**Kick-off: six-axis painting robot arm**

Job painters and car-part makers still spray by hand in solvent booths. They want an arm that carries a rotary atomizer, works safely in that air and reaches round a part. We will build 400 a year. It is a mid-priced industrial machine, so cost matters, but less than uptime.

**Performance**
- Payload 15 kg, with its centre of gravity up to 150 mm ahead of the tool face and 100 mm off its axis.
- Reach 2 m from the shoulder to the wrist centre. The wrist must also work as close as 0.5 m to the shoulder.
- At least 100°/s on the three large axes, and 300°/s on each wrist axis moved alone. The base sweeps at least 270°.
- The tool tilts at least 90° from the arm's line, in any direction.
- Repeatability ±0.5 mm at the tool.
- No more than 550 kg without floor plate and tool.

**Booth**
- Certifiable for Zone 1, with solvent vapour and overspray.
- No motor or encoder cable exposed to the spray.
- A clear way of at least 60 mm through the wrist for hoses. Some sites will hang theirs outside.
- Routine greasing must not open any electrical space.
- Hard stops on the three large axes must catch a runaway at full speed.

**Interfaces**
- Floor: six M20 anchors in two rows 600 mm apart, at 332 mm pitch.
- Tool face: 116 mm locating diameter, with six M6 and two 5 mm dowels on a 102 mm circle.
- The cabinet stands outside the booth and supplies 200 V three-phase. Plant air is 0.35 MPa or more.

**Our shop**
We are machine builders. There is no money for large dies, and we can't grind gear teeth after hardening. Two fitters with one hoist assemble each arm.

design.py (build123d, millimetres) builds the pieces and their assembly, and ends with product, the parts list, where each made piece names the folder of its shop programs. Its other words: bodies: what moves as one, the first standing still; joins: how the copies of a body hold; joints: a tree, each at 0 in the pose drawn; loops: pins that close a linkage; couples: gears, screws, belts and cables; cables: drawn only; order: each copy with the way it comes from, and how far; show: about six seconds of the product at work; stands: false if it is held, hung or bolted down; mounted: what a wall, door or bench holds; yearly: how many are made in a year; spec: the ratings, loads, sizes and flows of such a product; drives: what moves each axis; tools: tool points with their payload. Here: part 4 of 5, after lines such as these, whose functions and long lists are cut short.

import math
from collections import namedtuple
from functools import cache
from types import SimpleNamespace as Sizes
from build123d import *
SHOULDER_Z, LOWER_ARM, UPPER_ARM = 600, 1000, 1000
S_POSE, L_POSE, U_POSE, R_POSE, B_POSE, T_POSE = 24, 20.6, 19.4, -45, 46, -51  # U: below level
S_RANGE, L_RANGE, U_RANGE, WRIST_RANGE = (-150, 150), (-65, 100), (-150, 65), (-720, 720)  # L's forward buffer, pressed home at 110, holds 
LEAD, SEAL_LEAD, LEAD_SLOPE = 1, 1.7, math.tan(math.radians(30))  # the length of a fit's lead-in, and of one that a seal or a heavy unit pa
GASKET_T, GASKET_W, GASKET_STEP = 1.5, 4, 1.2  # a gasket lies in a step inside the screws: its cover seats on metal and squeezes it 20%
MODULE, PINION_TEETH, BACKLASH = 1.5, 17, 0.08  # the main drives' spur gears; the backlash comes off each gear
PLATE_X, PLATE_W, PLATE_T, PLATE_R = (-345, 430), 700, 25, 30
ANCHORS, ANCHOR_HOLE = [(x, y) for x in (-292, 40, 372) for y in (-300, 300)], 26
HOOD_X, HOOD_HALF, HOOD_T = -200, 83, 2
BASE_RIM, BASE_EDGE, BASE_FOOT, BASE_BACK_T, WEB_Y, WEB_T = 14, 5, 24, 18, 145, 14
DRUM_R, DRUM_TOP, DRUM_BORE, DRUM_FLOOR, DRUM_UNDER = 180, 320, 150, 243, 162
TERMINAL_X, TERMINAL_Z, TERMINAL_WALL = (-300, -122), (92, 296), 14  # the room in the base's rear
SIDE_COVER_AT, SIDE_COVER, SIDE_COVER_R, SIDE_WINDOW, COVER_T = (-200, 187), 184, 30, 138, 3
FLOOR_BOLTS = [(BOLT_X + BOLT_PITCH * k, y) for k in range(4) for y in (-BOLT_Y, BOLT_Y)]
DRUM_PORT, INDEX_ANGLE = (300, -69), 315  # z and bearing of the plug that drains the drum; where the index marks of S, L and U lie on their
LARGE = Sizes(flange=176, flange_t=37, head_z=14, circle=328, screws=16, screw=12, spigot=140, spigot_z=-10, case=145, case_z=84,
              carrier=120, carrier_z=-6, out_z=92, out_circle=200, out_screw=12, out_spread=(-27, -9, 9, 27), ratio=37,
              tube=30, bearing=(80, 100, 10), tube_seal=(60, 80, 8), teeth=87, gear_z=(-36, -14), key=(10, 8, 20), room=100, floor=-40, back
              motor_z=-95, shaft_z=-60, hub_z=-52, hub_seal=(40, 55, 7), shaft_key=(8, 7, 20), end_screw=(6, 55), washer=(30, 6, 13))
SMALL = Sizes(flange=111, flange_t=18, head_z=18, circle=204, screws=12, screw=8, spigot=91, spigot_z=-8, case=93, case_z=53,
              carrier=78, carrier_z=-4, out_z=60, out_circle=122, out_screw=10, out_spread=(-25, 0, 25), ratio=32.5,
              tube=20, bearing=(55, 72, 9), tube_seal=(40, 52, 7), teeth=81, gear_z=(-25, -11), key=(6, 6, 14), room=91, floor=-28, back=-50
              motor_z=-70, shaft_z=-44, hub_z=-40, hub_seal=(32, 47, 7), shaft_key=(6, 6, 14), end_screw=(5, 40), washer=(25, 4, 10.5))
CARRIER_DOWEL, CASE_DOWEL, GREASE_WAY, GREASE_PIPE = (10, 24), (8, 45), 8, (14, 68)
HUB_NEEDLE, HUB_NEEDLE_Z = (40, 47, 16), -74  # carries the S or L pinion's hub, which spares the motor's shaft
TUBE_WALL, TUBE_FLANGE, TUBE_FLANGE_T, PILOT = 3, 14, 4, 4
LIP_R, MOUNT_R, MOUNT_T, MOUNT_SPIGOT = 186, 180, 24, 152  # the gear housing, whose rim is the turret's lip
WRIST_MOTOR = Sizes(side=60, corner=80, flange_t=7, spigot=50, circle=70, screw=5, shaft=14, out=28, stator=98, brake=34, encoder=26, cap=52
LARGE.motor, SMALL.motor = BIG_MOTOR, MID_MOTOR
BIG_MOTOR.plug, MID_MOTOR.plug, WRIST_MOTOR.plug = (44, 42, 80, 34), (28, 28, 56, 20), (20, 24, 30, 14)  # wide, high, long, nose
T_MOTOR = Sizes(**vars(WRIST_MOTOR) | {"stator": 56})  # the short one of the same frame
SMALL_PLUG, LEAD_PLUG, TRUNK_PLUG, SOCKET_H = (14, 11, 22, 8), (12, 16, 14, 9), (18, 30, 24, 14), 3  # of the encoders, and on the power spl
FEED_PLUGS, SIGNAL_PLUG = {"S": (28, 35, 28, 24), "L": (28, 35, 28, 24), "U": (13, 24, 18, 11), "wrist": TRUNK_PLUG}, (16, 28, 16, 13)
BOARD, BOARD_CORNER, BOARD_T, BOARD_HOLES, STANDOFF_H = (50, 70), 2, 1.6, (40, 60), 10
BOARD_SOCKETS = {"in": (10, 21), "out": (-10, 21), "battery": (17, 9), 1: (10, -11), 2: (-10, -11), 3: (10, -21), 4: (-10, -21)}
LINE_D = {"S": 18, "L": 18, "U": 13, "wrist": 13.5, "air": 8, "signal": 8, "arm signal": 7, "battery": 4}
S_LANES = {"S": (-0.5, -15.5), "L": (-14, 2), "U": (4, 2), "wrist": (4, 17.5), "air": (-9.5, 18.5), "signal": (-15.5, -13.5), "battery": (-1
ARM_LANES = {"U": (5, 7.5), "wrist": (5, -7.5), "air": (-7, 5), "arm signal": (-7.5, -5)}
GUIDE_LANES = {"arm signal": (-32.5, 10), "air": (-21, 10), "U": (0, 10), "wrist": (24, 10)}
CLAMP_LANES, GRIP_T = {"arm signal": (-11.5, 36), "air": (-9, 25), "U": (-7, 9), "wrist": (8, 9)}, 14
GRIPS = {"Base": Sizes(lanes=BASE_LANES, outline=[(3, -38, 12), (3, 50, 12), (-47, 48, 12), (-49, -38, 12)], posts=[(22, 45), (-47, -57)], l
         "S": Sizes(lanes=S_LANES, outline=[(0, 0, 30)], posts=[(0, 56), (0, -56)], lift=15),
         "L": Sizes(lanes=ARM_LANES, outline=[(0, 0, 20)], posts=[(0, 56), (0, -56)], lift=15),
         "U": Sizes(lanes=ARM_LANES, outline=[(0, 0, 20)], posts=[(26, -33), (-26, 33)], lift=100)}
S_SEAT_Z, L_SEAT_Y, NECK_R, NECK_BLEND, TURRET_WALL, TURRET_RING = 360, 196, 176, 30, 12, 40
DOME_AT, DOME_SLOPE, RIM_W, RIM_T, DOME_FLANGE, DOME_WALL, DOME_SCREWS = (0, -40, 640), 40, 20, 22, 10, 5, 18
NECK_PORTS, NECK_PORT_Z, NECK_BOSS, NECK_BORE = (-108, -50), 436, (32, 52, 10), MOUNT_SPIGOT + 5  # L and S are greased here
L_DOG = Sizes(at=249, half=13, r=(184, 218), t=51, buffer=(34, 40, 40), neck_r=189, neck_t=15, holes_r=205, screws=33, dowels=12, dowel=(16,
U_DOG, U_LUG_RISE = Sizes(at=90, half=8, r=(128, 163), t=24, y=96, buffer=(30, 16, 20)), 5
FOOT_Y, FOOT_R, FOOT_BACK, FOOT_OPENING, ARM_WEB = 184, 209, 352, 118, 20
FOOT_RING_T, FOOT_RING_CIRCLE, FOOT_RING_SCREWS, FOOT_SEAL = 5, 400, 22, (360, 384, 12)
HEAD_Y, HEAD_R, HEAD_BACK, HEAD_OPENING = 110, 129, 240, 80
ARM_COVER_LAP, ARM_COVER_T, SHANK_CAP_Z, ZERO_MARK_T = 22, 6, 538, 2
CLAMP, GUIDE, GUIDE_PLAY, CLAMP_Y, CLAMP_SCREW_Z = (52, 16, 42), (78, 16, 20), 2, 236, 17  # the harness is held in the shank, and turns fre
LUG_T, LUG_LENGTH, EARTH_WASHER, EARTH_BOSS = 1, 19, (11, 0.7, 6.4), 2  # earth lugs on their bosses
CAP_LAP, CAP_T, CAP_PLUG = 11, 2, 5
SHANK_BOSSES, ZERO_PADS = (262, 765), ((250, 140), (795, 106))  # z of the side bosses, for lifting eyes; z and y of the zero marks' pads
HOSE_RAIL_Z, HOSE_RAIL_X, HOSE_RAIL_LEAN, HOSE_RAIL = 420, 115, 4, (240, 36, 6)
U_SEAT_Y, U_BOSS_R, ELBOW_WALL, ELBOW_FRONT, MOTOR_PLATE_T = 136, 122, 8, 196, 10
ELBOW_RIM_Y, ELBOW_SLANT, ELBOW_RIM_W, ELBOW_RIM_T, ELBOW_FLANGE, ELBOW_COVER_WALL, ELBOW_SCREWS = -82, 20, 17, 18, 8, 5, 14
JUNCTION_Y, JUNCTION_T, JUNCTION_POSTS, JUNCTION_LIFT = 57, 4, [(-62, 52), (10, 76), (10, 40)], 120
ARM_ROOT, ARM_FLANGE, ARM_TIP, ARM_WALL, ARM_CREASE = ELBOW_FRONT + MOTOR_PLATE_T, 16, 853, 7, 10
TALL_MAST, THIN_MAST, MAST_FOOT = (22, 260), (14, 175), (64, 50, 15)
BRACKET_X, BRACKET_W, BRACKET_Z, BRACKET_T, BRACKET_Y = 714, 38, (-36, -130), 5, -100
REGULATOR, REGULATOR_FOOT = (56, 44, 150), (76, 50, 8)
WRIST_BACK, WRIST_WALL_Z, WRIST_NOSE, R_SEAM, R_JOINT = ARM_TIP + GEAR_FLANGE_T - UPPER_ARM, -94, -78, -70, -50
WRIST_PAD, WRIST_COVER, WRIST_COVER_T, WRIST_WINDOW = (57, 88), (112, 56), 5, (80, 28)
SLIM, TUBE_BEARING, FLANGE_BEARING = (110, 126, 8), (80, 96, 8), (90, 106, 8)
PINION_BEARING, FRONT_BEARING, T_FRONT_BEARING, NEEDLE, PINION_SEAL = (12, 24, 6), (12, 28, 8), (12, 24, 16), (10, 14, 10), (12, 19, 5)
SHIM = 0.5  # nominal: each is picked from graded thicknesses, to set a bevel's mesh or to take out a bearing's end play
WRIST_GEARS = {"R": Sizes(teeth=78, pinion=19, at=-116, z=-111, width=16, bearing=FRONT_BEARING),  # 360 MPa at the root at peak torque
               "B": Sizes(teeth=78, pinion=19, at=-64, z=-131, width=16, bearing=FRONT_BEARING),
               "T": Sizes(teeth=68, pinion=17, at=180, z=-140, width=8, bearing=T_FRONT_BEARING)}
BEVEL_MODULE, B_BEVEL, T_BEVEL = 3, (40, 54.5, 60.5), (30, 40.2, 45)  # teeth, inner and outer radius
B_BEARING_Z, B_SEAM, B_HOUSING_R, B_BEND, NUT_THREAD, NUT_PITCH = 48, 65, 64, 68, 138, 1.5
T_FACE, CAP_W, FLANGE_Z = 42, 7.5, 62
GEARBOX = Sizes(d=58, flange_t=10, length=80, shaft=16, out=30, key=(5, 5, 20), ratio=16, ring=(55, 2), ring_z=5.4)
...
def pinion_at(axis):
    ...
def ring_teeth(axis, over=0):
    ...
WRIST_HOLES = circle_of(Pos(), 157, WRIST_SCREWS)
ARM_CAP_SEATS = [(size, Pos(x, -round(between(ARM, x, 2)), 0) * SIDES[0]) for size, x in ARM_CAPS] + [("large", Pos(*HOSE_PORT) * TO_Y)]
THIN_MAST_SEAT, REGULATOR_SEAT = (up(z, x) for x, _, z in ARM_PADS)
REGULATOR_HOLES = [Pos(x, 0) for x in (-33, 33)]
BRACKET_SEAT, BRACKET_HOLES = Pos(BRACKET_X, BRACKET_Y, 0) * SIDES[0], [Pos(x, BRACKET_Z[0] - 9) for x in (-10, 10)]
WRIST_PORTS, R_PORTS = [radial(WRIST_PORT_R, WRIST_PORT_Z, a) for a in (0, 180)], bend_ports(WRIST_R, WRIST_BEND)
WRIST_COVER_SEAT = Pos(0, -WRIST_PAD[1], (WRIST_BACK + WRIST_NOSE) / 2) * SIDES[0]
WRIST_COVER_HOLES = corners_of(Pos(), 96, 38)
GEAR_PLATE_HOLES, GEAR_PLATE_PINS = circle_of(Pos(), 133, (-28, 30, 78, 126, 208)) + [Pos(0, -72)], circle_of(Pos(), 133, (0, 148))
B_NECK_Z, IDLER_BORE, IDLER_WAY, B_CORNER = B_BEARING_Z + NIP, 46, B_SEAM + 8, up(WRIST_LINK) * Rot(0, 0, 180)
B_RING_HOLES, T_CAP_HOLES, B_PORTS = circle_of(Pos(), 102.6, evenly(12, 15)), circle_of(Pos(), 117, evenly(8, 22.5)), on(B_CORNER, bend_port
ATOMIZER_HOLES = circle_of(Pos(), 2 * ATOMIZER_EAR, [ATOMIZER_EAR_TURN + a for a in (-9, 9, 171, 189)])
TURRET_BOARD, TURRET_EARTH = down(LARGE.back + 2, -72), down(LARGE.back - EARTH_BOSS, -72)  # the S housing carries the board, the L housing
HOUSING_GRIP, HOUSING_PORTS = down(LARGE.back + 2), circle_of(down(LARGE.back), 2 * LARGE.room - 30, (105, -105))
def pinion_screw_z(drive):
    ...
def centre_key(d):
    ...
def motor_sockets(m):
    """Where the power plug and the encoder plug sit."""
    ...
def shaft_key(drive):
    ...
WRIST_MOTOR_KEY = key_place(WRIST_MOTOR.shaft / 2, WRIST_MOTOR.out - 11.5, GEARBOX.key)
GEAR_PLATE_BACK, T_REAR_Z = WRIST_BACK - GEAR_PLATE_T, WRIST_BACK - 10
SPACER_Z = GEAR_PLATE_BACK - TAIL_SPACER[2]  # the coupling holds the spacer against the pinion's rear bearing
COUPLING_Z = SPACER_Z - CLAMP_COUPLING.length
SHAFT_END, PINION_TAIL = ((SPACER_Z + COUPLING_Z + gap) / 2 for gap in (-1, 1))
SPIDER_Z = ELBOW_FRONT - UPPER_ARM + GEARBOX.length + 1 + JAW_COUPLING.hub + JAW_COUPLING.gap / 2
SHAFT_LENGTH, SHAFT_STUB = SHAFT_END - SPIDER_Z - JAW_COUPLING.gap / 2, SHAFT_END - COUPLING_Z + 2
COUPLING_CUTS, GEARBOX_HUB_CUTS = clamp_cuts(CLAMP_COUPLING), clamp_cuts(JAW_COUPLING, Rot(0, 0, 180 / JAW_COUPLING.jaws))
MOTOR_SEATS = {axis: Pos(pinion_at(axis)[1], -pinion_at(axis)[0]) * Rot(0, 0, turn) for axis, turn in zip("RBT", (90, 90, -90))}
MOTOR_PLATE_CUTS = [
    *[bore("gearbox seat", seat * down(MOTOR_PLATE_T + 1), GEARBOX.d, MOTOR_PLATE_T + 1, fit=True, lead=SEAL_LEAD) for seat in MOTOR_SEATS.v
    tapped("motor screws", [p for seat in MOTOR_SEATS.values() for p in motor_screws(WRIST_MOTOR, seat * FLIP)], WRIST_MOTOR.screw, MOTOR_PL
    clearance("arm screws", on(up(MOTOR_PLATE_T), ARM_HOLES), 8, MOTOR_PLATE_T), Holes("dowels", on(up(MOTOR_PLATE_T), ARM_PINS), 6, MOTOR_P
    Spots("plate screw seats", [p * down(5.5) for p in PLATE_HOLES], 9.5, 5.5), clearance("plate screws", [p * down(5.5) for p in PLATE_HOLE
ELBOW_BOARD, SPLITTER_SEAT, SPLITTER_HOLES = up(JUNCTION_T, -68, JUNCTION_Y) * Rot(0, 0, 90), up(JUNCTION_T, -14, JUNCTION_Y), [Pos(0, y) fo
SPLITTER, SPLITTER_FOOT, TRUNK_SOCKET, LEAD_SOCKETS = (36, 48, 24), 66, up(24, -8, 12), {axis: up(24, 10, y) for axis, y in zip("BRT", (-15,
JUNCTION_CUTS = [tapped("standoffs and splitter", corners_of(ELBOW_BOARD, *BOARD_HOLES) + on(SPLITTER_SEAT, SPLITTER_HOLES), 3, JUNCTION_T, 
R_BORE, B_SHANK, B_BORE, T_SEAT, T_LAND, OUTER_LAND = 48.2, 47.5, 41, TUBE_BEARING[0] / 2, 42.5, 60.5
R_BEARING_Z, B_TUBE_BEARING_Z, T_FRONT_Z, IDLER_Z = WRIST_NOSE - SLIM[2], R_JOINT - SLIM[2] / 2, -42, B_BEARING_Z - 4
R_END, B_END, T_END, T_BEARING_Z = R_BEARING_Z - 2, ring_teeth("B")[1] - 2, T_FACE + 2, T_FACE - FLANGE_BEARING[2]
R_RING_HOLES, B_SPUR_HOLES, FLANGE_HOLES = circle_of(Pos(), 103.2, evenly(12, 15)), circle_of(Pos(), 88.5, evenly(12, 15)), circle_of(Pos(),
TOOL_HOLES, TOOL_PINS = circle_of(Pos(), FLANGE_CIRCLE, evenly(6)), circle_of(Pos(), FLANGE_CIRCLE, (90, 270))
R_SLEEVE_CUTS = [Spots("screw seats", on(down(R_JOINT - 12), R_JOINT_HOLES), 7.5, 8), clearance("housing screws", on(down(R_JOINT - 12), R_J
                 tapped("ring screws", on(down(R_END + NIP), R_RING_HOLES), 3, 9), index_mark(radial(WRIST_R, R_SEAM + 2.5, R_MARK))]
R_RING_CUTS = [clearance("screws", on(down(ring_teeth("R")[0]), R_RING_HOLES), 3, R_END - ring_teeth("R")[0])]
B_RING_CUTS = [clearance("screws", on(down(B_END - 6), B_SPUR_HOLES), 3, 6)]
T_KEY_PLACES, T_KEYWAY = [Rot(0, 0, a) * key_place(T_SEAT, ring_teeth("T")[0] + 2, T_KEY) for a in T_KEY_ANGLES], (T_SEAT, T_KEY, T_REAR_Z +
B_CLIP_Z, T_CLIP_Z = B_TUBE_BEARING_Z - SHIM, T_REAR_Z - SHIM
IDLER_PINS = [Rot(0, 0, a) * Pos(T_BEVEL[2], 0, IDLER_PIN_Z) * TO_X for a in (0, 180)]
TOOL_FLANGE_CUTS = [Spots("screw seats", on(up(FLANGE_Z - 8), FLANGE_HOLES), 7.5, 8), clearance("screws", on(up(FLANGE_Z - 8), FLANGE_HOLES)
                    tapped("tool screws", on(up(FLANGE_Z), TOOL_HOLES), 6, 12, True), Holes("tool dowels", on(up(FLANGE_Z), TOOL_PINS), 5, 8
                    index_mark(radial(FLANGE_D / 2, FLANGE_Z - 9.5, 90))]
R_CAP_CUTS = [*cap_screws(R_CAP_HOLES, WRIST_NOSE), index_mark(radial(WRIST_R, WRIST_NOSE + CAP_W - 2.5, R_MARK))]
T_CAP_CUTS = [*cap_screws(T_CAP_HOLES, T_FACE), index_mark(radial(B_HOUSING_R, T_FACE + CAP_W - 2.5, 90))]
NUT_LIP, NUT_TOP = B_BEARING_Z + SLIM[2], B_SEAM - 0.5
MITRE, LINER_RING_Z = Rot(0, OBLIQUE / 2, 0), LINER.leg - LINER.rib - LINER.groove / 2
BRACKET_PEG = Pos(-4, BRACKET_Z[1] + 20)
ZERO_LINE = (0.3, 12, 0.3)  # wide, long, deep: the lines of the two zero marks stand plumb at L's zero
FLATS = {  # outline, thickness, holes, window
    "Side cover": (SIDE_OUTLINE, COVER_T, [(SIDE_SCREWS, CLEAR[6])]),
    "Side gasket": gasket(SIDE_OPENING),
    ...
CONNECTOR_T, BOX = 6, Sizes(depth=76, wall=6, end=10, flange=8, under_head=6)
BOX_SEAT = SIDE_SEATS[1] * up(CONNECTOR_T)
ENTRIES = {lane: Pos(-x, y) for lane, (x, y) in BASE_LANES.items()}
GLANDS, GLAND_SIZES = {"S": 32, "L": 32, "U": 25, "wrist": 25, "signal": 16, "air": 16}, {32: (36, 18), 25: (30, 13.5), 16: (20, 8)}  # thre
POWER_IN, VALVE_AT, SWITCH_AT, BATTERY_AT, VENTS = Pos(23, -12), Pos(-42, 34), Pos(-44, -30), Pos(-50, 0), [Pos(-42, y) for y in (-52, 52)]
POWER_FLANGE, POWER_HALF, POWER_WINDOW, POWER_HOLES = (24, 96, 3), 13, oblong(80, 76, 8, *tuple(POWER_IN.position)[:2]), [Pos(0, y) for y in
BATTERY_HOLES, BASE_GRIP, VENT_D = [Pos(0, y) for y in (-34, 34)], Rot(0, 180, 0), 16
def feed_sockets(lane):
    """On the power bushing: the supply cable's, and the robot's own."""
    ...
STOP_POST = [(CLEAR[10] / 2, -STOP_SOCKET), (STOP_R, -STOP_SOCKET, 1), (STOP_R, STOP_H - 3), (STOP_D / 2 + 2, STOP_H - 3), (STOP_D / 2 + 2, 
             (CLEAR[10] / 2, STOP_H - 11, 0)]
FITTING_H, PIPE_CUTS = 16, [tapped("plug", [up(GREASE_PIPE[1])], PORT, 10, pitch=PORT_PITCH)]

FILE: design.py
def make_stop_dog():
    """Its neck clears the gear housing's lip."""
    with BuildPart() as dog:
        extrude(outline(dog_outline(L_DOG, L_DOG.neck_r)), L_DOG.neck_t)
        extrude(up(L_DOG.neck_t) * outline(dog_outline(L_DOG)), L_DOG.t - L_DOG.neck_t)
        machine(DOG_CUTS)
    return dog.part


def make_junction_plate():
    return make_machined(make_flat(*FLATS["Junction plate"]), JUNCTION_CUTS)


def make_side_cover():
    return make_flat(*FLATS["Side cover"])


def make_foot_ring():
    """It is open where the stop dog stands on the arm."""
    with BuildPart() as ring:
        add(make_flat(*FLATS["Foot ring"]))
        with BuildSketch():
            Polygon((0, 0), polar(2 * FOOT_R, -FOOT_RING_GAP), polar(2 * FOOT_R, FOOT_RING_GAP), align=None)
        extrude(amount=FOOT_RING_T, mode=Mode.SUBTRACT)
    return ring.part


def make_foot_cover():
    return make_flat(*FLATS["Foot cover"])


def make_head_cover():
    return make_flat(*FLATS["Head cover"])


def make_wrist_cover():
    return make_flat(*FLATS["Wrist cover"])


def make_pad_plate():
    return make_flat(*FLATS["Pad plate"])


def make_rating_plate():
    return make_flat(*FLATS["Rating plate"])


def make_zero_mark():
    return make_machined(make_flat(*FLATS["Zero mark"]), [Recess("line", up(ZERO_MARK_T - ZERO_LINE[2]), oblong(*ZERO_LINE[:2], 0.1), ZERO_LINE[2])])


def make_hose_rail():
    return make_flat(*FLATS["Hose rail"])


def make_hose_bracket():
    return make_flat(*FLATS["Hose bracket"])


def make_side_gasket():
    return make_flat(*FLATS["Side gasket"])


def make_dome_gasket():
    return make_flat(*FLATS["Dome gasket"])


def make_elbow_gasket():
    return make_flat(*FLATS["Elbow gasket"])


def make_foot_gasket():
    return make_flat(*FLATS["Foot gasket"])


def make_head_gasket():
    return make_flat(*FLATS["Head gasket"])


def make_wrist_gasket():
    return make_flat(*FLATS["Wrist gasket"])


def make_encoder_board():
    return make_flat(oblong(*BOARD, BOARD_CORNER), BOARD_T, [(corners_of(Pos(), *BOARD_HOLES), 3.2)])


# ======== Putting it together: each step places its copies on their bodies
# Screws are class 12.9, and they and the ring nut are set with medium threadlocker. Machined joint faces, plugs and the units in the
# terminal box get liquid gasket, which keeps the purge air and the grease in.
PLACES, BODIES, JOINS, JOINTS, COUPLES, LOOPS, DRIVES, PLUGS = {}, {"frame": []}, [], [], [], [], [], {}


def spot(place):
    return [round(v, 4) for v in place.position]


def along(place, sign=1):
    return [round(sign * v, 7) for v in place.z_axis.direction]


def last(name):
    return f"{name}-{len(PLACES[name])}"


def lay(name, body, place):
    PLACES.setdefault(name, []).append(place)
    BODIES.setdefault(body, []).append(last(name))
    return last(name)


def put(name, body, places, sign=1, travel=80, join=None):
    """Copies that come in along their own z, or against it; join is (the piece that holds them, how)."""
    places = places if isinstance(places, list) else [places]
    copies = [lay(name, body, place) for place in places]
    JOINS.extend([copy, last(join[0]), join[1]] for copy in copies if join)
    return {"put": copies, "from": along(places[0], sign), "travel": travel}


def screws(d, length, body, places):
    return put(f"Screw M{d}x{length}", body, places, 1, length + 4)


def earth_lug(body, seat):
    return [put("Toothed washer", body, seat, 1, 10), put("Earth lug", body, seat * up(EARTH_WASHER[1]), 1, 10), screws(6, 12, body, seat * up(EARTH_WASHER[1] + LUG_T))]


def cable_grip(name, body, seat):
    lift, posts = GRIPS[name].lift, grip_posts(name)
    return [put(f"Post {lift}", body, on(seat, posts), 1, 12), put(f"{name} cable grip", body, seat * up(lift), 1, 40), screws(5, 20, body, on(seat, posts, lift + GRIP_T))]


def unit(name, parts, place, sign=1, travel=120):
    return {"put": [lay(f"{name} {part}", body, place) for part, body in parts.items()], "from": along(place, sign), "travel": travel}


def bearing(name, housing, shaft, place, sign=1, travel=160):
    return unit(name, {"outer ring": housing, "inner ring": shaft}, place, sign, travel)


def aside(name, steps, way, travel):
    return [{"group": name, "steps": steps}, {"put": ["@" + name], "from": way, "travel": travel}]


def hinge(name, fixed, moving, place, limits=None, pose=0):
    JOINTS.append({"name": name, "type": "hinge", "on": fixed, "moves": moving, "at": spot(place), "axis": along(place)} | ({"range": [round(a - pose, 1) for a in limits]} if limits else {}))


def couple(follower, driver, ratio, *pieces, **more):
    COUPLES.append({"follows": follower, "drive": driver, "ratio": ratio, "between": [last(p) for p in pieces], **more})


def drive(axis, motor, rated, peak, speed, **more):
    DRIVES.append({"joint": axis, "by": [last(f"{motor} stator"), last(f"{motor} rotor")], "rated": rated, "peak": peak, "speed": speed, "brake": True, **more})


def servo(name, axis, m, body, place, swivel):
    PLUGS[axis, "power"], PLUGS[axis, "encoder"] = (body, place * motor_sockets(m)[0] * Rot(0, 0, swivel), m.plug), (body, place * motor_sockets(m)[1] * Rot(0, 0, 90), SMALL_PLUG)
    hinge(f"{axis} rotor", body, f"{axis} rotor", place * up(-m.stator / 2))
    return [unit(name, {"stator": body, "rotor": f"{axis} rotor", "brake": body, "encoder": body}, place, -1), plug_in("Small plug", axis, "encoder", f"{name} encoder")]


def plug_in(name, axis, kind, socket):
    return put(name, *PLUGS[axis, kind][:2], 1, 12, (socket, "press"))


def main_drive(axis, d, seat, out, housing, held, driven, sense):
    """Seals, bearings, centre gear, reducer and cable tube, from the reducer's side."""
    size, gear = "Large" if d is LARGE else "Elbow", f"{axis} centre gear"
    steps = [put(f"{size} tube seal", held, seat * up(d.floor - d.bearing[2] - d.tube_seal[2] - 2), join=(housing, "press")),
             put(f"{size} pinion seal", held, seat * up(d.motor_z + 5, centres(d)), -1, 250, (housing, "press")),
             bearing(f"{size} centre bearing", held, gear, seat * up(d.floor - d.bearing[2])),
             *aside(gear, [put(f"{size} reducer input", gear, seat), put("Key {}x{}x{}".format(*d.key), gear, seat * centre_key(d)), put(f"{size} centre gear", gear, seat, -1),
                           bearing(f"{size} centre bearing", driven, gear, seat * up(d.carrier_z))], along(seat), 100),
             *aside(f"{axis} reducer", [{"put": [lay(f"{size} reducer case", held, seat), lay(f"{size} reducer carrier", driven, out)]},
                                        put(f"{size} output seal", held, seat * down(d.case_z), -1, join=(f"{size} reducer case", "press")),
                                        put(f"{size} O-ring", held, seat * up(-4), -1),
                                        put("Dowel 10x24", driven, out * carrier_dowel(d) * up(-CARRIER_DOWEL[1] / 2), join=(f"{size} reducer carrier", "press"))], along(seat), 100),
             put(f"{size} cable tube", driven, out, 1, 180), screws(4, 12, driven, on(out, tube_screws(d, TUBE_FLANGE_T)))]
    hinge(gear, held, gear, seat * up(d.floor - d.bearing[2] / 2))
    couple(gear, axis, sense * d.ratio, f"{size} reducer input", f"{size} reducer carrier", unit=True)
    return steps


def main_motor(axis, d, seat, held, travel, *ratings):
    size, rotor, place = "Large" if d is LARGE else "Elbow", f"{axis} rotor", seat * up(d.motor_z, centres(d))
    turn, swivel = {"S": (0, -45), "L": (180, 35), "U": (180, 135)}[axis]
    steps = [*aside(f"{axis} motor", [*servo(f"{size} motor", axis, d.motor, held, place * Rot(0, 0, turn), swivel),
                                      plug_in("Power plug" if d is LARGE else "Elbow power plug", axis, "power", f"{size} motor brake"),
                                      put("Key {}x{}x{}".format(*d.shaft_key), rotor, place * shaft_key(d)), put(f"{size} input pinion", rotor, seat * up(0, centres(d))),
                                      screws(*d.end_screw, rotor, seat * up(pinion_screw_z(d), centres(d)))], along(seat, -1), travel),
             screws(d.motor.screw, 25 if d is LARGE else 20, held, motor_screws(d.motor, place * down(-d.motor.flange_t)))]
    PLACES[f"{size} motor rotor"][-1] = place
    couple(rotor, f"{axis} centre gear", -d.teeth / PINION_TEETH, f"{size} input pinion", f"{size} centre gear")
    drive(axis, f"{size} motor", *ratings)
    return steps


def cartridge(axis, seat, out, driven, sense):
    """The S and L drives are built and screwed together on the bench, and go into the turret motor first."""
    vent, inlet = HOUSING_PORTS if axis == "S" else HOUSING_PORTS[::-1]
    steps = [put("Gear housing", "turret", seat), put("Dowel 8x45", "turret", seat * case_dowel(10), join=("Gear housing", "press")),
             put("Hub needle bearing", "turret", seat * up(HUB_NEEDLE_Z, centres(LARGE)), -1, join=("Gear housing", "press")),
             *main_drive(axis, LARGE, seat, out, "Gear housing", "turret", driven, sense), screws(8, 25, "turret", on(seat, cartridge_screws(9 - MOUNT_T))),
             *cable_grip(axis, "turret", seat * HOUSING_GRIP * Rot(0, 0, 180 * (axis == "L"))), *main_motor(axis, LARGE, seat, "turret", 120, 1900, 4900, 120),
             put("Grease fitting", "turret", seat * inlet, 1, 15), *plug_ports("turret", seat, [vent]),
             *(board(seat * TURRET_BOARD, "turret") if axis == "S" else earth_lug("turret", seat * TURRET_EARTH))]
    return [*aside(f"{axis} drive", steps, along(seat), 400), screws(12, 55, "turret", on(seat, case_screws(LARGE, LARGE.head_z)))]


def bolt_to_arm(d, out):
    web, size = ARM_WEB - 1.5, f"M{d.out_screw}"
    return [put(f"Heavy washer {size}", "lower arm", on(out, carrier_screws(d, web))),
            screws(d.out_screw, 45 if d is LARGE else 40, "lower arm", on(out, carrier_screws(d, web + d.washer[1]))),
            put("Grease pipe", "lower arm", out * grease_outlet(d, web)), *plug_ports("lower arm", out, [grease_outlet(d, web + GREASE_PIPE[1])])]


def board(seat, body):
    return [put("Standoff", body, corners_of(seat, *BOARD_HOLES), 1, 15), put("Encoder board", body, seat * up(STANDOFF_H), 1, 20),
            screws(3, 6, body, corners_of(seat * up(STANDOFF_H + BOARD_T), *BOARD_HOLES))]


def cover(name, seal, body, seat, holes, under_head, d, length, travel=80):
    return [put(seal, body, seat * up(-GASKET_STEP), 1, travel), put(name, body, seat, 1, travel), screws(d, length, body, on(seat, holes, under_head))]


hinge("S", "frame", "turret", TURRET * up(S_SEAT_Z - 40), S_RANGE, S_POSE)
hinge("L", "turret", "lower arm", TURRET * L_SEAT * up(40), L_RANGE, L_POSE)
hinge("U", "lower arm", "upper arm", UPPER * U_SEAT * up(25), U_RANGE, U_POSE - L_POSE)
hinge("R", "upper arm", "roll", WRIST * up(R_BEARING_Z + 4), WRIST_RANGE, R_POSE)
hinge("B", "roll", "bend", BEND * up(B_BEARING_Z + 4), WRIST_RANGE, B_POSE)
hinge("T", "bend", "flange", TWIST * up(T_BEARING_Z + 4), WRIST_RANGE, T_POSE)

# A gap of each bevel ring faces a tooth of its mate.
RING_TURN = {"R": R_POSE, "B": R_POSE + B_POSE + 180 / B_BEVEL[0], "T": R_POSE + B_POSE + T_POSE}
B_INPUT, T_INPUT, IDLER = WRIST * Rot(0, 0, RING_TURN["B"]), WRIST * Rot(0, 0, RING_TURN["T"]), BEND * Rot(0, 0, T_POSE + 180 / T_BEVEL[0])
LINES = {axis: WRIST * Pos(*pinion_at(axis)) * Rot(0, 0, g.at - (RING_TURN[axis] - g.at) * g.teeth / g.pinion) for axis, g in WRIST_GEARS.items()}
MOTOR_PLATE = UPPER * across(ELBOW_FRONT)
CONNECTORS, BASE_EARTH = BASE * SIDE_SEATS[1], EARTH_SEAT * Rot(0, 0, -90)
ATOMIZER = TOOL * ATOMIZER_SEAT
NECK_INSIDE = [radial(NECK_BORE - 1, NECK_PORT_Z, a) * FLIP for a in NECK_PORTS]


def buffers(name, casting, body, frame, faces, dog):
    return [put(name, body, frame * seat, 1, 10, (casting, "glue")) for seat in buffer_seats(faces, dog)]


def build_turret():
    return [put("Turret", "turret", TURRET), *[put("Grease nipple", "turret", TURRET * seat) for seat in NECK_SEATS], *buffers("Large buffer", "Turret", "turret", TURRET, L_STOPS, L_DOG),
            *cartridge("S", TURRET * S_SEAT, BASE * S_SEAT, "frame", -1), *cartridge("L", TURRET * L_SEAT, LOWER * L_OUT, "lower arm", 1),
            *[{"put": [lay("Grease fitting", "turret", place)], "path": [along(place, 20), [0, 0, 70], along(TURRET * DOME_SEAT, 200)]} for place in on(TURRET, NECK_INSIDE)]]


def build_base():
    return [put("Base", "frame", BASE), put("Rating plate", "frame", BASE * RATING_SEAT, join=("Base", "glue")),
            put("Pad plate", "frame", BASE * EYE_PAD), screws(10, 16, "frame", BASE * EYE_PAD * up(COVER_T)),
            *earth_lug("frame", BASE * BASE_EARTH), *plug_ports("frame", BASE, [radial(DRUM_R, *DRUM_PORT), S_SEAT * grease_outlet(LARGE, BASE_WEB)]),
            put("Stop pad", "frame", BASE * STOP_SEAT), put("Stop post", "frame", BASE * STOP_SEAT, 1, 140), screws(10, 90, "frame", BASE * STOP_SEAT * up(STOP_POST[-1][1])),
            *aside("turret", build_turret(), [0, 0, 1], 200), screws(12, 45, "frame", on(BASE * S_SEAT, carrier_screws(LARGE, BASE_WEB)))]


def bolt_down(side):
    """The floor bolts come into the base's pockets from the side."""
    places = [BASE * up(BASE_FOOT, x, y) for x, y in FLOOR_BOLTS if y * side > 0]
    return [{"put": step["put"], "path": [[0, 0, 54], [0, side * 90, 0]]} for step in (put("Base washer", "frame", places), screws(16, 50, "frame", on(Pos(), places, 3)))]


def plug_feeds(side):
    """The supply's plugs (0) or the robot's own (1)."""
    names = {"S": "Feed plug", "L": "Feed plug", "U": "Elbow feed plug", "wrist": "Trunk plug", "signal": "Signal plug"}
    return [put(name, "frame", BASE * BOX_SEAT * feed_sockets(lane)[side], 1, 12, ("Signal bushing" if lane == "signal" else "Power bushing", "press")) for lane, name in names.items()]


def build_connector_plate():
    outside = BASE * BOX_SEAT
    return [put("Connector plate", "frame", CONNECTORS), put("Signal bushing", "frame", outside * ENTRIES["signal"]), put("Air inlet", "frame", outside * ENTRIES["air"]),
            put("Power bushing", "frame", outside), screws(4, 12, "frame", on(outside * POWER_IN, POWER_HOLES, POWER_FLANGE[2])),
            put("Battery", "frame", CONNECTORS * BATTERY_AT * FLIP), screws(3, 6, "frame", on(CONNECTORS * BATTERY_AT * FLIP, BATTERY_HOLES, 1.5)),
            *plug_feeds(1), *cable_grip("Base", "frame", CONNECTORS * BASE_GRIP)]


def build_terminal_box():
    seat, end = BASE * BOX_SEAT, BASE * BOX_SEAT * up(BOX.depth)
    return [put("Terminal box", "frame", seat), put("Side gasket", "frame", seat * down(GASKET_STEP)), *[put(f"Gland M{d}", "frame", end * ENTRIES[lane]) for lane, d in GLANDS.items()],
            put("Master valve", "frame", end * VALVE_AT), put("Pressure switch", "frame", end * SWITCH_AT)]


def core_cap(size, body, seat):
    return [put(f"{size.capitalize()} core cap", body, seat), screws(4, 8, body, cap_holes(size, seat * up(CAP_T)))]


def build_lower_arm():
    ring = LOWER * DOG_SEAT
    return [put("Lower arm", "lower arm", LOWER), *earth_lug("lower arm", LOWER * ARM_EARTH),
            put("Zero mark", "lower arm", [LOWER * Pos(0, y, z) * SIDES[0] for z, y in ZERO_PADS], join=("Lower arm", "glue")),
            put("Foot seal", "lower arm", ring * up(-FOOT_SEAL[2]), join=("Lower arm", "press")), put("Foot ring", "lower arm", ring),
            screws(6, 16, "lower arm", on(ring, FOOT_RING_HOLES, FOOT_RING_T)),
            put("Hose rail", "lower arm", LOWER * HOSE_RAIL_SEAT), screws(6, 12, "lower arm", on(LOWER * HOSE_RAIL_SEAT, HOSE_RAIL_HOLES, HOSE_RAIL[2]))]


def fit_stop_dog():
    """It reaches in behind the gear housing's lip, and so follows the arm."""
    seat = LOWER * DOG_SEAT
    steps = [put("Stop dog", "lower arm", seat), put("Dowel 16x50", "lower arm", on(seat, DOG_PINS, -L_DOG.dowel[1] / 2), -1, 30, ("Stop dog", "press"))]
    return [*aside("stop dog", steps, along(seat), 40), screws(10, 60, "lower arm", on(seat, DOG_CUTS[0].places))]


def clamp_harness():
    """The head's guide comes through the opening, and is pushed under its rim. The clamp and its screws go in through the shank's cap."""
    (foot, head), clamp = on(LOWER, GUIDE_SEATS), LOWER * CLAMP_SEAT
    return [put("Harness guide", "lower arm", foot), {"put": [lay("Harness guide", "lower arm", head)], "path": [along(head, 4), along(LOWER, 38), along(head, 60)]},
            screws(4, 25, "lower arm", on(foot, GUIDE_HOLES, CLAMP_SCREW_Z) + on(head, GUIDE_HOLES, CLAMP_SCREW_Z)),
            put("Harness clamp", "lower arm", clamp, 1, 130), screws(4, 25, "lower arm", on(clamp, CLAMP_HOLES, CLAMP_SCREW_Z)), *core_cap("middle", "lower arm", LOWER * SHANK_CAP)]

def build_elbow():
    seat = UPPER * U_SEAT
    return [put("Elbow housing", "upper arm", UPPER), put("Grease nipple", "upper arm", UPPER * U_PORT, 1, 15), *buffers("Buffer", "Elbow housing", "upper arm", UPPER, U_STOPS, U_DOG),
            *main_drive("U", SMALL, seat, LOWER * U_OUT, "Elbow housing", "upper arm", "lower arm", -1),
            screws(8, 35, "upper arm", on(seat, case_screws(SMALL, SMALL.head_z))), *main_motor("U", SMALL, seat, "upper arm", 300, 600, 1500, 125),
            *cable_grip("U", "upper arm", UPPER * ELBOW_BACK), put(f"Post {JUNCTION_LIFT}", "upper arm", on(UPPER * ELBOW_BACK, JUNCTION_HOLES), 1, 12)]


def fit_junction_plate():
    seat = UPPER * JUNCTION_SEAT
    steps = [put("Junction plate", "upper arm", seat), screws(5, 12, "upper arm", on(seat, JUNCTION_HOLES, JUNCTION_T)), *board(seat * ELBOW_BOARD, "upper arm"),
             put("Power splitter", "upper arm", seat * SPLITTER_SEAT), screws(3, 6, "upper arm", on(seat * SPLITTER_SEAT, SPLITTER_HOLES, 1.5))]
    return steps + [put(name, "upper arm", on(seat * SPLITTER_SEAT, sockets), 1, 12, ("Power splitter", "press")) for name, sockets in (("Trunk plug", [TRUNK_SOCKET]), ("Lead plug", LEAD_SOCKETS.values()))]


def fit_shaft_hub(axis, drive_shaft):
    """Through the arm's open root, from where its clamping screws are tightened."""
    place, body = LINES[axis] * up(SPIDER_Z), f"{axis} shaft"
    hub = put("Shaft hub", body, place * Rot(0, 0, 180 / JAW_COUPLING.jaws) * FLIP, 1, 180)
    JOINS.append([last("Shaft hub"), drive_shaft, "clamp"])
    return [hub, put("Coupling spider", body, place, -1, 150)]


def fit_upper_arm():
    """The arm gets its wrist and drives on the bench. Each gearbox enters its coupling by itself, turned by hand until the jaws meet the spider."""
    steps = [put("Upper arm", "upper arm", UPPER), put("Dowel 6x30", "upper arm", on(MOTOR_PLATE, ARM_PINS, -10), -1, join=("Upper arm", "press")), *aside("wrist", build_wrist(), along(WRIST), 620),
             *[{"put": [lay("Screw M5x30", "upper arm", WRIST * up(WRIST_BACK + 15) * hole)], "path": [along(WRIST, 83), list((WRIST * hole).position - WRIST.position)]} for hole in WRIST_HOLES],
             *[step for k, axis in enumerate(LINES) for step in fit_shaft_hub(axis, f"Drive shaft-{k + 1}")],
             put("Motor plate", "upper arm", MOTOR_PLATE, -1), screws(5, 12, "upper arm", on(MOTOR_PLATE, MOTOR_PLATE_CUTS[-1].places))]  # R is still free, and is turned aside for each wrist screw
    plugs = []
    # 360 degrees a second is each axis's own top speed. The motors of B and T also turn with the axes before them, and allow 455 in sum.
    # The spur teeth limit R and B; T's drive is held to 2.3 A, which leaves 40 N m after gears and seals.
    for axis, rated, peak, more in (("R", 95, 160, {}), ("B", 95, 160, {"with": "R"}), ("T", 25, 40, {"with": "B"})):
        seat, shaft, line = MOTOR_PLATE * MOTOR_SEATS[axis], f"{axis} shaft", LINES[axis] * up(ELBOW_FRONT - UPPER_ARM)
        gearbox, flange = unit("Wrist reducer", {"case": "upper arm", "sun": f"{axis} rotor"}, seat, -1), seat * up(-GEARBOX.flange_t)
        motor, sizes = ("T motor", T_MOTOR) if axis == "T" else ("Wrist motor", WRIST_MOTOR)
        gearbox["put"].append(lay("Wrist reducer carrier", shaft, line))
        steps += [*aside(f"{axis} gearbox", [gearbox, put("Gearbox O-ring", "upper arm", seat * up(GEARBOX.ring_z), 1, 120),
                                             put("Gearbox hub", shaft, LINES[axis] * up(SPIDER_Z), 1, 40, ("Wrist reducer carrier", "clamp")),
                                             screws(6, 20, shaft, on(LINES[axis] * up(SPIDER_Z), GEARBOX_HUB_CUTS[0].places))], along(seat, -1), 150),
                  *aside(f"{axis} motor", [*servo(motor, axis, sizes, "upper arm", flange, 180), put("Key 5x5x20", f"{axis} rotor", flange * WRIST_MOTOR_KEY)], along(seat, -1), 120),
                  screws(5, 25, "upper arm", motor_screws(WRIST_MOTOR, flange * down(-WRIST_MOTOR.flange_t)))]
        plugs.append(plug_in("Wrist power plug", axis, "power", f"{motor} brake"))
        hinge(shaft, "upper arm", shaft, LINES[axis] * up(WRIST_BACK - 3))
        couple(f"{axis} rotor", shaft, GEARBOX.ratio, "Wrist reducer sun", "Wrist reducer carrier", unit=True)
        drive(axis, motor, rated, peak, 360, **more)
    rows = [{"put": [lay("Screw M8x40", "upper arm", place) for place in on(MOTOR_PLATE, holes, MOTOR_PLATE_T + ARM_FLANGE)], "path": [along(MOTOR_PLATE, 44), along(UPPER, side * 100)]}
            for holes, side in ((ARM_HOLES[::2], 1), (ARM_HOLES[1::2], -1))]
    return [*aside("upper arm", steps + plugs[2:], along(MOTOR_PLATE), 220), *rows, *plugs[:2]]


def build_liner(body, frame):
    legs = [frame, frame * MITRE * FLIP * MITRE.inverse()]
    halves = [put("Bore liner", body, leg) | {"from": along(frame * MITRE)} for leg in legs]
    JOINS.append([*halves[1]["put"], *halves[0]["put"], "weld"])
    return halves + [put("Liner seal", body, leg * down(-LINER_RING_Z), 1, 10) for leg in legs]


def plug_ports(body, frame, ports, sunk=0):
    return [put("Screw plug", body, frame * port * up(-sunk), 1, 15) for port in ports]


def build_b_housing():
    idler = [put("Rear idler bevel", "idler", IDLER), bearing("Tube bearing", "bend", "idler", IDLER * up(IDLER_Z)), put("Front idler bevel", "idler", IDLER),
             *[put("Dowel 4x8", "idler", IDLER * place * up(-9), join=("Front idler bevel", "press")) for place in IDLER_PINS]]
    return [put("B housing", "bend", BEND), *plug_ports("bend", BEND, B_PORTS), put("Seal sleeve", "bend", BEND, -1, join=("B housing", "glue")),
            put("Bevel shim", "bend", BEND * up(IDLER_Z + TUBE_BEARING[2]), -1), *aside("idler", idler, along(BEND, -1), 100),
            *aside("ring nut", [put("Ring nut", "roll", ROLL * B_AXIS), put("Wrist seal", "roll", BEND * down(NUT_TOP), -1, join=("Ring nut", "press"))], along(BEND, -1), 80),
            bearing("Housing bearing", "roll", "bend", BEND * up(B_BEARING_Z), -1), put("B bevel ring", "bend", BEND, -1), screws(3, 16, "bend", on(BEND * down(B_BEARING_Z - 10), B_RING_HOLES)),
            *aside("rear liner", build_liner("roll", ROLL), along(BEND, -1), 40),
            {"group": "front liner", "steps": build_liner("bend", BEND * B_CORNER)}, {"put": ["@front liner"], "path": [along(BEND, 14), along(TWIST, 100)]},
            put("T bevel ring", "flange", TWIST), put("Bevel shim", "flange", TWIST * up(T_BEARING_Z - SHIM)), bearing("Flange bearing", "bend", "flange", TWIST * up(T_BEARING_Z)),
            *aside("T cap", [put("T cap", "bend", BEND * T_AXIS), put("Flange seal", "bend", TWIST * down(T_FACE + CAP_W), -1, join=("T cap", "press"))], along(TWIST), 40),
            screws(4, 12, "bend", on(BEND * T_AXIS, T_CAP_CUTS[0].places)), put("Tool flange", "flange", TWIST), screws(4, 16, "flange", on(TWIST, TOOL_FLANGE_CUTS[0].places))]


def build_wrist_base():
    return [put("Wrist base", "upper arm", WRIST), *plug_ports("upper arm", WRIST, WRIST_PORTS, 2),
            put("Needle bearing", "upper arm", [LINES[axis] * up(WRIST_WALL_Z) for axis in "RB"], -1, join=("Wrist base", "press")),
            bearing("Housing bearing", "upper arm", "roll", ROLL * up(R_BEARING_Z)),
            *aside("R cap", [put("R cap", "upper arm", WRIST), put("Wrist seal", "upper arm", WRIST * down(WRIST_NOSE + CAP_W), -1, join=("R cap", "press"))], along(WRIST), 40),
            screws(4, 12, "upper arm", on(WRIST, R_CAP_CUTS[0].places))]


def build_wrist():
    t_tube = [put("T tube", "T tube", T_INPUT), put("T tube shim", "T tube", T_INPUT * up(T_FRONT_Z + TUBE_BEARING[2]), -1, 160), bearing("Tube bearing", "B tube", "T tube", T_INPUT * up(T_FRONT_Z), -1)]
    tubes = [put("B tube", "B tube", B_INPUT), put("B tube shim", "B tube", B_INPUT * up(B_TUBE_BEARING_Z + SLIM[2]), -1), bearing("Housing bearing", "roll", "B tube", B_INPUT * up(B_TUBE_BEARING_Z), -1),
             put("B tube shim", "B tube", B_INPUT * up(B_CLIP_Z), -1), put("Snap ring 110", "B tube", B_INPUT * up(B_CLIP_Z - 2), -1), *aside("T tube", t_tube, along(WRIST), 170)]
    steps = [put("R housing", "roll", ROLL), *plug_ports("roll", ROLL, R_PORTS), *aside("B housing", build_b_housing(), along(BEND), 120), *aside("tubes", tubes, along(WRIST, -1), 80),
             *aside("R sleeve", [put("R sleeve", "roll", ROLL), put("Sleeve shim", "roll", ROLL * up(B_CLIP_Z))], along(WRIST, -1), 140), screws(4, 20, "roll", on(ROLL, R_SLEEVE_CUTS[0].places)),
             *aside("wrist base", build_wrist_base(), along(WRIST, -1), 120),
             put("R spur ring", "roll", ROLL, -1, 100), screws(3, 30, "roll", on(ROLL, R_RING_CUTS[0].places)), put("R pinion", "R shaft", LINES["R"], -1, 100),
             put("B spur ring", "B ring", B_INPUT, -1), screws(3, 12, "B tube", on(B_INPUT, B_RING_CUTS[0].places)), put("B pinion", "B shaft", LINES["B"], -1, 100),
             put("Snap ring 80", "T tube", T_INPUT * up(ring_teeth("T")[1]), -1), *[put("Key 4x4x10", "T tube", T_INPUT * place, 1, 6) for place in T_KEY_PLACES],
             put("T spur ring", "T ring", T_INPUT, -1), put("T pinion", "T shaft", LINES["T"], -1),
             put("Dowel 4x16", "upper arm", on(WRIST * up(WRIST_BACK - 9), GEAR_PLATE_PINS), -1, join=("Wrist base", "press")),
             *[bearing("T pinion bearing" if axis == "T" else "Front pinion bearing", "upper arm", f"{axis} shaft", line * up(WRIST_BACK - WRIST_GEARS[axis].bearing[2]), -1) for axis, line in LINES.items()],
             put("Gear plate", "upper arm", WRIST, -1), screws(5, 40, "upper arm", [p * FLIP for p in on(WRIST * up(GEAR_PLATE_BACK), GEAR_PLATE_HOLES)]),
             bearing("Tube bearing", "upper arm", "T ring", T_INPUT * up(T_REAR_Z), -1), put("T tube shim", "T tube", T_INPUT * up(T_CLIP_Z), -1), put("Snap ring 80", "T tube", T_INPUT * up(T_CLIP_Z - 2), -1),
             put("T tube seal", "upper arm", WRIST * up(GEAR_PLATE_BACK + SEAL_LEAD), -1, join=("Gear plate", "press"))]
    for axis, line in LINES.items():
        shaft, gears = f"{axis} shaft", WRIST_GEARS[axis]
        steps += [put("Wrist pinion seal", "upper arm", line * up(GEAR_PLATE_BACK + PINION_BEARING[2] + 1), -1, join=("Gear plate", "press")),
                  bearing("Pinion bearing", "upper arm", shaft, line * up(GEAR_PLATE_BACK), -1), put("Tail spacer", shaft, line * up(SPACER_Z), -1),
                  put("Shaft coupling", shaft, line * up(COUPLING_Z), -1, 40, (f"{axis} pinion", "clamp")), put("Drive shaft", shaft, line * up(SHAFT_END - SHAFT_LENGTH), -1, 40),
                  screws(4, 12, shaft, on(line * up(COUPLING_Z), COUPLING_CUTS[0].places))]
        JOINS.append([last("Shaft coupling"), last("Drive shaft"), "clamp"])
        couple(shaft, "R" if axis == "R" else f"{axis} ring", -gears.teeth / gears.pinion, f"{axis} pinion", f"{axis} spur ring")
    return steps + cover("Wrist cover", "Wrist gasket", "upper arm", WRIST * WRIST_COVER_SEAT, WRIST_COVER_HOLES, WRIST_COVER_T, 4, 12)


def build_hose_supports():
    foot, bracket = UPPER * MAST_SEAT, UPPER * BRACKET_SEAT
    return [*aside("mast", [put("Mast foot", "upper arm", foot), put("Tall mast", "upper arm", foot * up(MAST_FOOT[2])), screws(8, 20, "upper arm", foot * down(9))], along(foot), 40),
            screws(6, 25, "upper arm", on(foot, MAST_HOLES, MAST_FOOT[2])), put("Mast stud", "upper arm", UPPER * THIN_MAST_SEAT * up(13)), put("Thin mast", "upper arm", UPPER * THIN_MAST_SEAT),
            put("Paint regulator", "upper arm", UPPER * REGULATOR_SEAT), screws(4, 20, "upper arm", on(UPPER * REGULATOR_SEAT, REGULATOR_HOLES, REGULATOR_FOOT[2])),
            *aside("bracket", [put("Hose bracket", "upper arm", bracket), put("Hose peg", "upper arm", bracket * BRACKET_PEG * up(BRACKET_T)),
                               screws(6, 16, "upper arm", bracket * BRACKET_PEG * FLIP)], along(bracket), 40),
            screws(4, 12, "upper arm", on(bracket, BRACKET_HOLES, BRACKET_T))]


ORDER = [
    put("Anchor stud", "frame", [up(75, x, y) for x, y in ANCHORS]), put("Floor plate", "frame", Pos(), 1, 100),
    put("Anchor washer", "frame", [up(PLATE_T, x, y) for x, y in ANCHORS]), put("Anchor nut", "frame", [up(PLATE_T + 3, x, y) for x, y in ANCHORS]),
    *aside("base", build_base(), [0, 0, 1], 150),
    *bolt_down(-1), *bolt_down(1),
    *aside("lower arm", build_lower_arm(), along(LOWER * L_OUT), 200), *bolt_to_arm(LARGE, LOWER * L_OUT), *fit_stop_dog(),
    *aside("elbow", build_elbow(), along(LOWER * U_OUT, -1), 150), *bolt_to_arm(SMALL, LOWER * U_OUT),
    *fit_upper_arm(), *fit_junction_plate(), *[step for size, seat in ARM_CAP_SEATS for step in core_cap(size, "upper arm", UPPER * seat)],
    *clamp_harness(), put("Side gasket", "frame", CONNECTORS * up(-GASKET_STEP)), *aside("connector plate", build_connector_plate(), along(CONNECTORS), 150),
    screws(4, 12, "frame", on(CONNECTORS, CONNECTOR_SCREWS, CONNECTOR_T)), *plug_feeds(0),
    *aside("terminal box", build_terminal_box(), along(CONNECTORS), 100), screws(6, 20, "frame", on(BASE * BOX_SEAT, SIDE_SCREWS, BOX.under_head)),
    put("Cable hood", "frame", Pos(), 1, 150) | {"from": [0, 1, 0]}, screws(6, 12, "frame", on(Pos(), HOOD_SEATS, HOOD_T)),
    *cover("Side cover", "Side gasket", "frame", BASE * SIDE_SEATS[0], SIDE_SCREWS, COVER_T, 6, 12),
    *cover("Shoulder dome", "Dome gasket", "turret", TURRET * DOME_SEAT, DOME_HOLES, DOME_FLANGE - 5, 6, 16, 150),
    *cover("Foot cover", "Foot gasket", "lower arm", LOWER * FOOT * up(FOOT_BACK), arm_cover_screws(FOOT_OPENING), ARM_COVER_T, 6, 16),
    *cover("Head cover", "Head gasket", "lower arm", LOWER * ARM_HEAD * up(HEAD_BACK), arm_cover_screws(HEAD_OPENING), ARM_COVER_T, 6, 16),
    *[put("Grommet", "lower arm", LOWER * out * grease_outlet(d, lift), 1, 30) for d, out, lift in ((LARGE, L_OUT, FOOT_BACK - FOOT_WEB), (SMALL, U_OUT, HEAD_BACK - HEAD_WEB))],
    *cover("Elbow cover", "Elbow gasket", "upper arm", UPPER * ELBOW_SEAT, ELBOW_HOLES, ELBOW_FLANGE - 4, 5, 12, 150),
    put("Dowel 5x12", "flange", on(TOOL, TOOL_PINS, -7), join=("Tool flange", "press")), put("Tool adapter", "flange", TOOL), screws(6, 12, "flange", on(TOOL, TOOL_HOLES, 3.5)),
    {"put": [lay("Atomizer flange", "flange", ATOMIZER), lay("Atomizer body", "flange", ATOMIZER), lay("Shaping air ring", "flange", ATOMIZER * NOZZLE),
             lay("Bell cup", "bell", ATOMIZER * NOZZLE)], "from": along(TOOL), "travel": 40},
    screws(6, 20, "flange", on(ATOMIZER, ATOMIZER_HOLES, ATOMIZER_FLANGE)), *build_hose_supports()]

for name, fixed, place in (("B tube", "roll", WRIST * up(R_JOINT)), ("B ring", "upper arm", WRIST * up(B_END)), ("idler", "bend", BEND * up(B_BEARING_Z)),
                           ("T tube", "B tube", WRIST * up(T_FRONT_Z + 4)), ("T ring", "upper arm", WRIST * up(T_REAR_Z + 4)),
                           ("bell", "flange", ATOMIZER * NOZZLE * up(17))):
    hinge(name, fixed, name, place)
for joint in JOINTS[3:6]:  # the controller holds the other axes while one of the wrist's runs
    joint["after"] = {axis: 0 for axis in "SLURBT" if axis != joint["name"]}
DRIVES.append({"joint": "bell", "by": ["Atomizer body-1", "Bell cup-1"], "rated": 0.1, "peak": 0.2, "speed": 150000})  # the air turbine, 25000 rpm
couple("B tube", "B", 1, "B tube", "B bevel ring")
couple("idler", "T", 1, "Front idler bevel", "T bevel ring")
couple("T tube", "idler", 1, "T tube", "Rear idler bevel")
for pair, place in ((["B ring", "B tube"], B_INPUT * up(B_END) * B_SPUR_HOLES[0]), (["T ring", "T tube"], T_INPUT * up(ring_teeth("T")[0] + 2, T_SEAT))):
    LOOPS.append({"between": pair, "at": spot(place), "axis": along(place)})


# ======== Cables and hoses
FRAMES = {"frame": BASE, "turret": TURRET, "lower arm": LOWER, "upper arm": UPPER, "flange": TOOL}


def via(body, *points):
    return [(body, (FRAMES[body] * (p if isinstance(p, Location) else Pos(*p))).position) for p in points]


def into_plug(axis, kind, straight):
    body, place, (wide, high, long, _) = PLUGS[axis, kind]
    return [(body, (place * Pos(0, wide / 2 - long - away, high / 2)).position) for away in (straight, 0)]


def off_board(body, socket, straight=30):
    seat = (S_SEAT * TURRET_BOARD if body == "turret" else JUNCTION_SEAT * ELBOW_BOARD) * up(STANDOFF_H + BOARD_T, *BOARD_SOCKETS[socket])
    return via(body, seat, seat * up(straight))


def off_splitter(socket, straight, plug=LEAD_PLUG):
    return via("upper arm", *[JUNCTION_SEAT * SPLITTER_SEAT * socket * up(plug[1] + away) for away in (0, straight)])


def off_fitting(place, straight):
    return via("turret", *[place * up(FITTING_H + away) for away in (0, straight)])


def off_lug(body, seat, straight):
    return via(body, *[seat * Pos(LUG_LENGTH + away, 0, 3 + EARTH_WASHER[1]) for away in (0, straight)])


def cable(d, finish, *runs, bend=3.3):
    """Straight runs, with each corner rounded to so many diameters, or as far as its runs allow."""
    bodies, points = zip(*[p for run in runs for p in run])
    ways = [(b - a).normalized() for a, b in zip(points, points[1:])]
    wants = [0, *[bend * d * math.tan(math.radians(u.get_angle(v) / 2)) for u, v in zip(ways, ways[1:])], 0]
    room = [min(1, (b - a).length / (wants[k] + wants[k + 1] + 1e-9)) for k, (a, b) in enumerate(zip(points, points[1:]))]
    through = [(bodies[0], points[0], ways[0])]
    for k in range(1, len(ways)):
        t = wants[k] * min(room[k - 1], room[k])
        through += [(bodies[k], points[k] - ways[k - 1] * t, ways[k - 1]), (bodies[k], points[k] + ways[k] * t, ways[k])]
    through.append((bodies[-1], points[-1], ways[-1]))
    through = [a for a, b in zip(through, through[1:] + [None]) if not b or (a[1] - b[1]).length > 1]
    return {"d": d, "finish": finish, "through": [[body, [round(v, 1) for v in p], [round(v, 3) for v in way]] for body, p, way in through]}


def tie(place, length, width):
    """A cable tie on the upper arm, with its tail."""
    corners = [(-length / 2, -width / 2, 0), *[(i * length / 2, j * width / 2, k) for k, (i, j) in enumerate(((-1, 1), (1, 1), (1, -1)), 1)], (-length / 2 - 22, -width / 2, 3)]
    return cable(2.5, "black plastic", via("upper arm", *[place * Pos(*p) for p in corners]))


def line_end(lane, side):
    """Where a line leaves its plug or fitting on the connector plate: the supply's (0) or the robot's own (1)."""
    return BOX_SEAT * feed_sockets(lane)[side] * up(0 if lane == "air" else FEED_PLUGS.get(lane, SIGNAL_PLUG)[1])


def to_the_cabinet(start, d, x):
    """Out of the terminal box, down to the booth's floor at x and away along it."""
    x0, _, z0 = start.position
    return via("frame", start, (x0, 190 + z0, z0), (x, 290 + z0, d / 2 - PLATE_T), (x, 700, d / 2 - PLATE_T))


def up_the_s_axis(lane, z, y=None, start=None):
    """From the connector plate through the base's grip, across the terminal room, along the duct at z and y, and up the S tube through its grip."""
    (x1, y1), (x0, y0, z0) = S_LANES[lane], (SIDE_SEATS[1] * ENTRIES[lane] * up(-20)).position
    y = y or y1
    return via("frame", *(start + [(x0, y0, z0)] if start else [line_end(lane, 1)]), (x0, y, z0), (TERMINAL_X[1] - 14, y, z), (x1, y1, z)) + via("turret", (x1, y1, S_SEAT_Z + 60))


def up_the_lower_arm(lane):
    """Through the L grip and tube, up the shank through guide, clamp and guide, and through the U tube and grip."""
    (x, z), (side, rise), (held_x, held_z) = ARM_LANES[lane], GUIDE_LANES[lane], CLAMP_LANES[lane]
    foot, head = (seat.position.Y + rise for seat in GUIDE_SEATS)
    return [*via("turret", (x, L_SEAT_Y - 56, SHOULDER_Z + z)),
            *via("lower arm", (x, 330 - 1.5 * z, z), (side, foot, 80), (side, foot, 168), (side, 250, 290), *[(held_x, CLAMP_Y - held_z, SHANK_CAP_Z + away) for away in (-30, 30)],
                 (side, head, 860), (side, head, 938), (x, 218 + 1.5 * z, LOWER_ARM + z)),
            *via("upper arm", (x, U_SEAT_Y - 46, z))]


POWER, SIGNAL, AIR, TUBE, SLEEVE = "#e07818 rubber", "#2c7a46 rubber", "#58a0dc plastic", "white plastic", "black rubber"
PURGE_OUTLET = (-4, -155, -24)  # in the elbow's cover
CABLES = [
    cable(LINE_D["S"], POWER, up_the_s_axis("S", 215, -17), via("turret", (*S_LANES["S"], 505), (0, -85, 562)), into_plug("S", "power", 20)),
    cable(LINE_D["L"], POWER, up_the_s_axis("L", 215, 3), via("turret", (*S_LANES["L"], 510)), into_plug("L", "power", 1)[1:]),
    cable(LINE_D["U"], POWER, up_the_s_axis("U", 196), via("turret", (5, 2, 607.5)), up_the_lower_arm("U"), via("upper arm", (5, -40, 7.5), (7, -99, 11), (37, -148, -5)), into_plug("U", "power", 42)),
    cable(LINE_D["wrist"], POWER, up_the_s_axis("wrist", 196), via("turret", (5, 17.5, 592.5)), up_the_lower_arm("wrist"), via("upper arm", (5, -133, -7.5)), off_splitter(TRUNK_SOCKET, 42, TRUNK_PLUG)[::-1]),
    cable(6, POWER, off_splitter(LEAD_SOCKETS["R"], 34), into_plug("R", "power", 22)),
    cable(6, POWER, off_splitter(LEAD_SOCKETS["B"], 36), via("upper arm", (31, -110, 15)), into_plug("B", "power", 41)),
    cable(6, POWER, off_splitter(LEAD_SOCKETS["T"], 25), via("upper arm", (46, -103, 76), (21, -20, 90), (-22, 45, 69)), into_plug("T", "power", 27)),

    cable(LINE_D["signal"], SIGNAL, up_the_s_axis("signal", 238), via("turret", (*S_LANES["signal"], 467), (-37, -7, 483)), off_board("turret", "in", 46)[::-1]),
    cable(LINE_D["arm signal"], SIGNAL, off_board("turret", "out", 40), via("turret", (-30, 40, 510), (-7.5, 34, 545), (-7.5, 34, 595)), up_the_lower_arm("arm signal"),
          via("upper arm", (-7.5, -57, -5), (-30, -100, 13)), off_board("upper arm", "in", 59)[::-1]),
    cable(5, SIGNAL, off_board("turret", 1, 30), via("turret", (-20, -112, 470), (105, -102, 525), (116, -88, 640)), into_plug("S", "encoder", 23)),
    cable(5, SIGNAL, off_board("turret", 2, 35), via("turret", (-70, -120, 475), (-35, -130, 520)), into_plug("L", "encoder", 23)),
    cable(5, SIGNAL, off_board("upper arm", 1, 60), via("upper arm", (-20, -150, 0), (-30, -150, -40)), into_plug("U", "encoder", 30)),
    cable(5, SIGNAL, off_board("upper arm", 2, 98), via("upper arm", (10, -147, 72)), into_plug("R", "encoder", 22)),
    cable(5, SIGNAL, off_board("upper arm", 3, 105), via("upper arm", (36, -148, 20)), into_plug("B", "encoder", 22)),
    cable(5, SIGNAL, off_board("upper arm", 4, 30), via("upper arm", (-50, -75, 16), (-48, 10, 22), (0, 28, 22), (41, 34, 10)), into_plug("T", "encoder", 10)),
    cable(LINE_D["battery"], "red rubber", up_the_s_axis("battery", 243, start=[SIDE_SEATS[1] * BATTERY_AT * up(-10, 0, y) for y in (28, 60)]), via("turret", (*S_LANES["battery"], 466)),
          off_board("turret", "battery", 30)[::-1]),
    cable(LINE_D["air"], AIR, up_the_s_axis("air", 234), via("turret", (*S_LANES["air"], 460), (-7, 18.5, 520), (-7, 18.5, 605)), up_the_lower_arm("air"),
          via("upper arm", (-7, -75, 5), (-12, -120, -12), PURGE_OUTLET)),
    cable(6, "black plastic", off_fitting(NECK_INSIDE[0], 20), via("turret", (-115, -60, 470), (-110, 60, 480), (-30, 80, 505)), off_fitting(L_SEAT * HOUSING_PORTS[0], 30)[::-1]),  # grease for L
    cable(6, "black plastic", off_fitting(NECK_INSIDE[1], 20), via("turret", (30, -84, 462)), off_fitting(S_SEAT * HOUSING_PORTS[1], 24)[::-1]),  # and for S
    cable(5, "#2f9a58 rubber", off_lug("frame", BASE_EARTH, 36), via("frame", (-245, -290, 3), (-270, -268, 3), (-350, -272, 4), (-420, -250, -22), (-480, -240, -22)), bend=6),  # earth
    cable(4, "#2f9a58 rubber", off_lug("turret", L_SEAT * TURRET_EARTH, 33), off_lug("lower arm", ARM_EARTH, 29)[::-1]),  # earths the lower arm, which has no motor
    *[cable(LINE_D[lane], SLEEVE, to_the_cabinet(line_end(lane, 0), LINE_D[lane], x))  # the supply
      for lane, x in (("S", -250), ("L", -205), ("U", -230), ("wrist", -185), ("signal", -268), ("air", -170))],
    cable(5, "#3c78d8 rubber", to_the_cabinet(BOX_SEAT * SWITCH_AT * up(BOX.depth + 46), 5, -156)),  # the pressure switch's intrinsically safe circuit
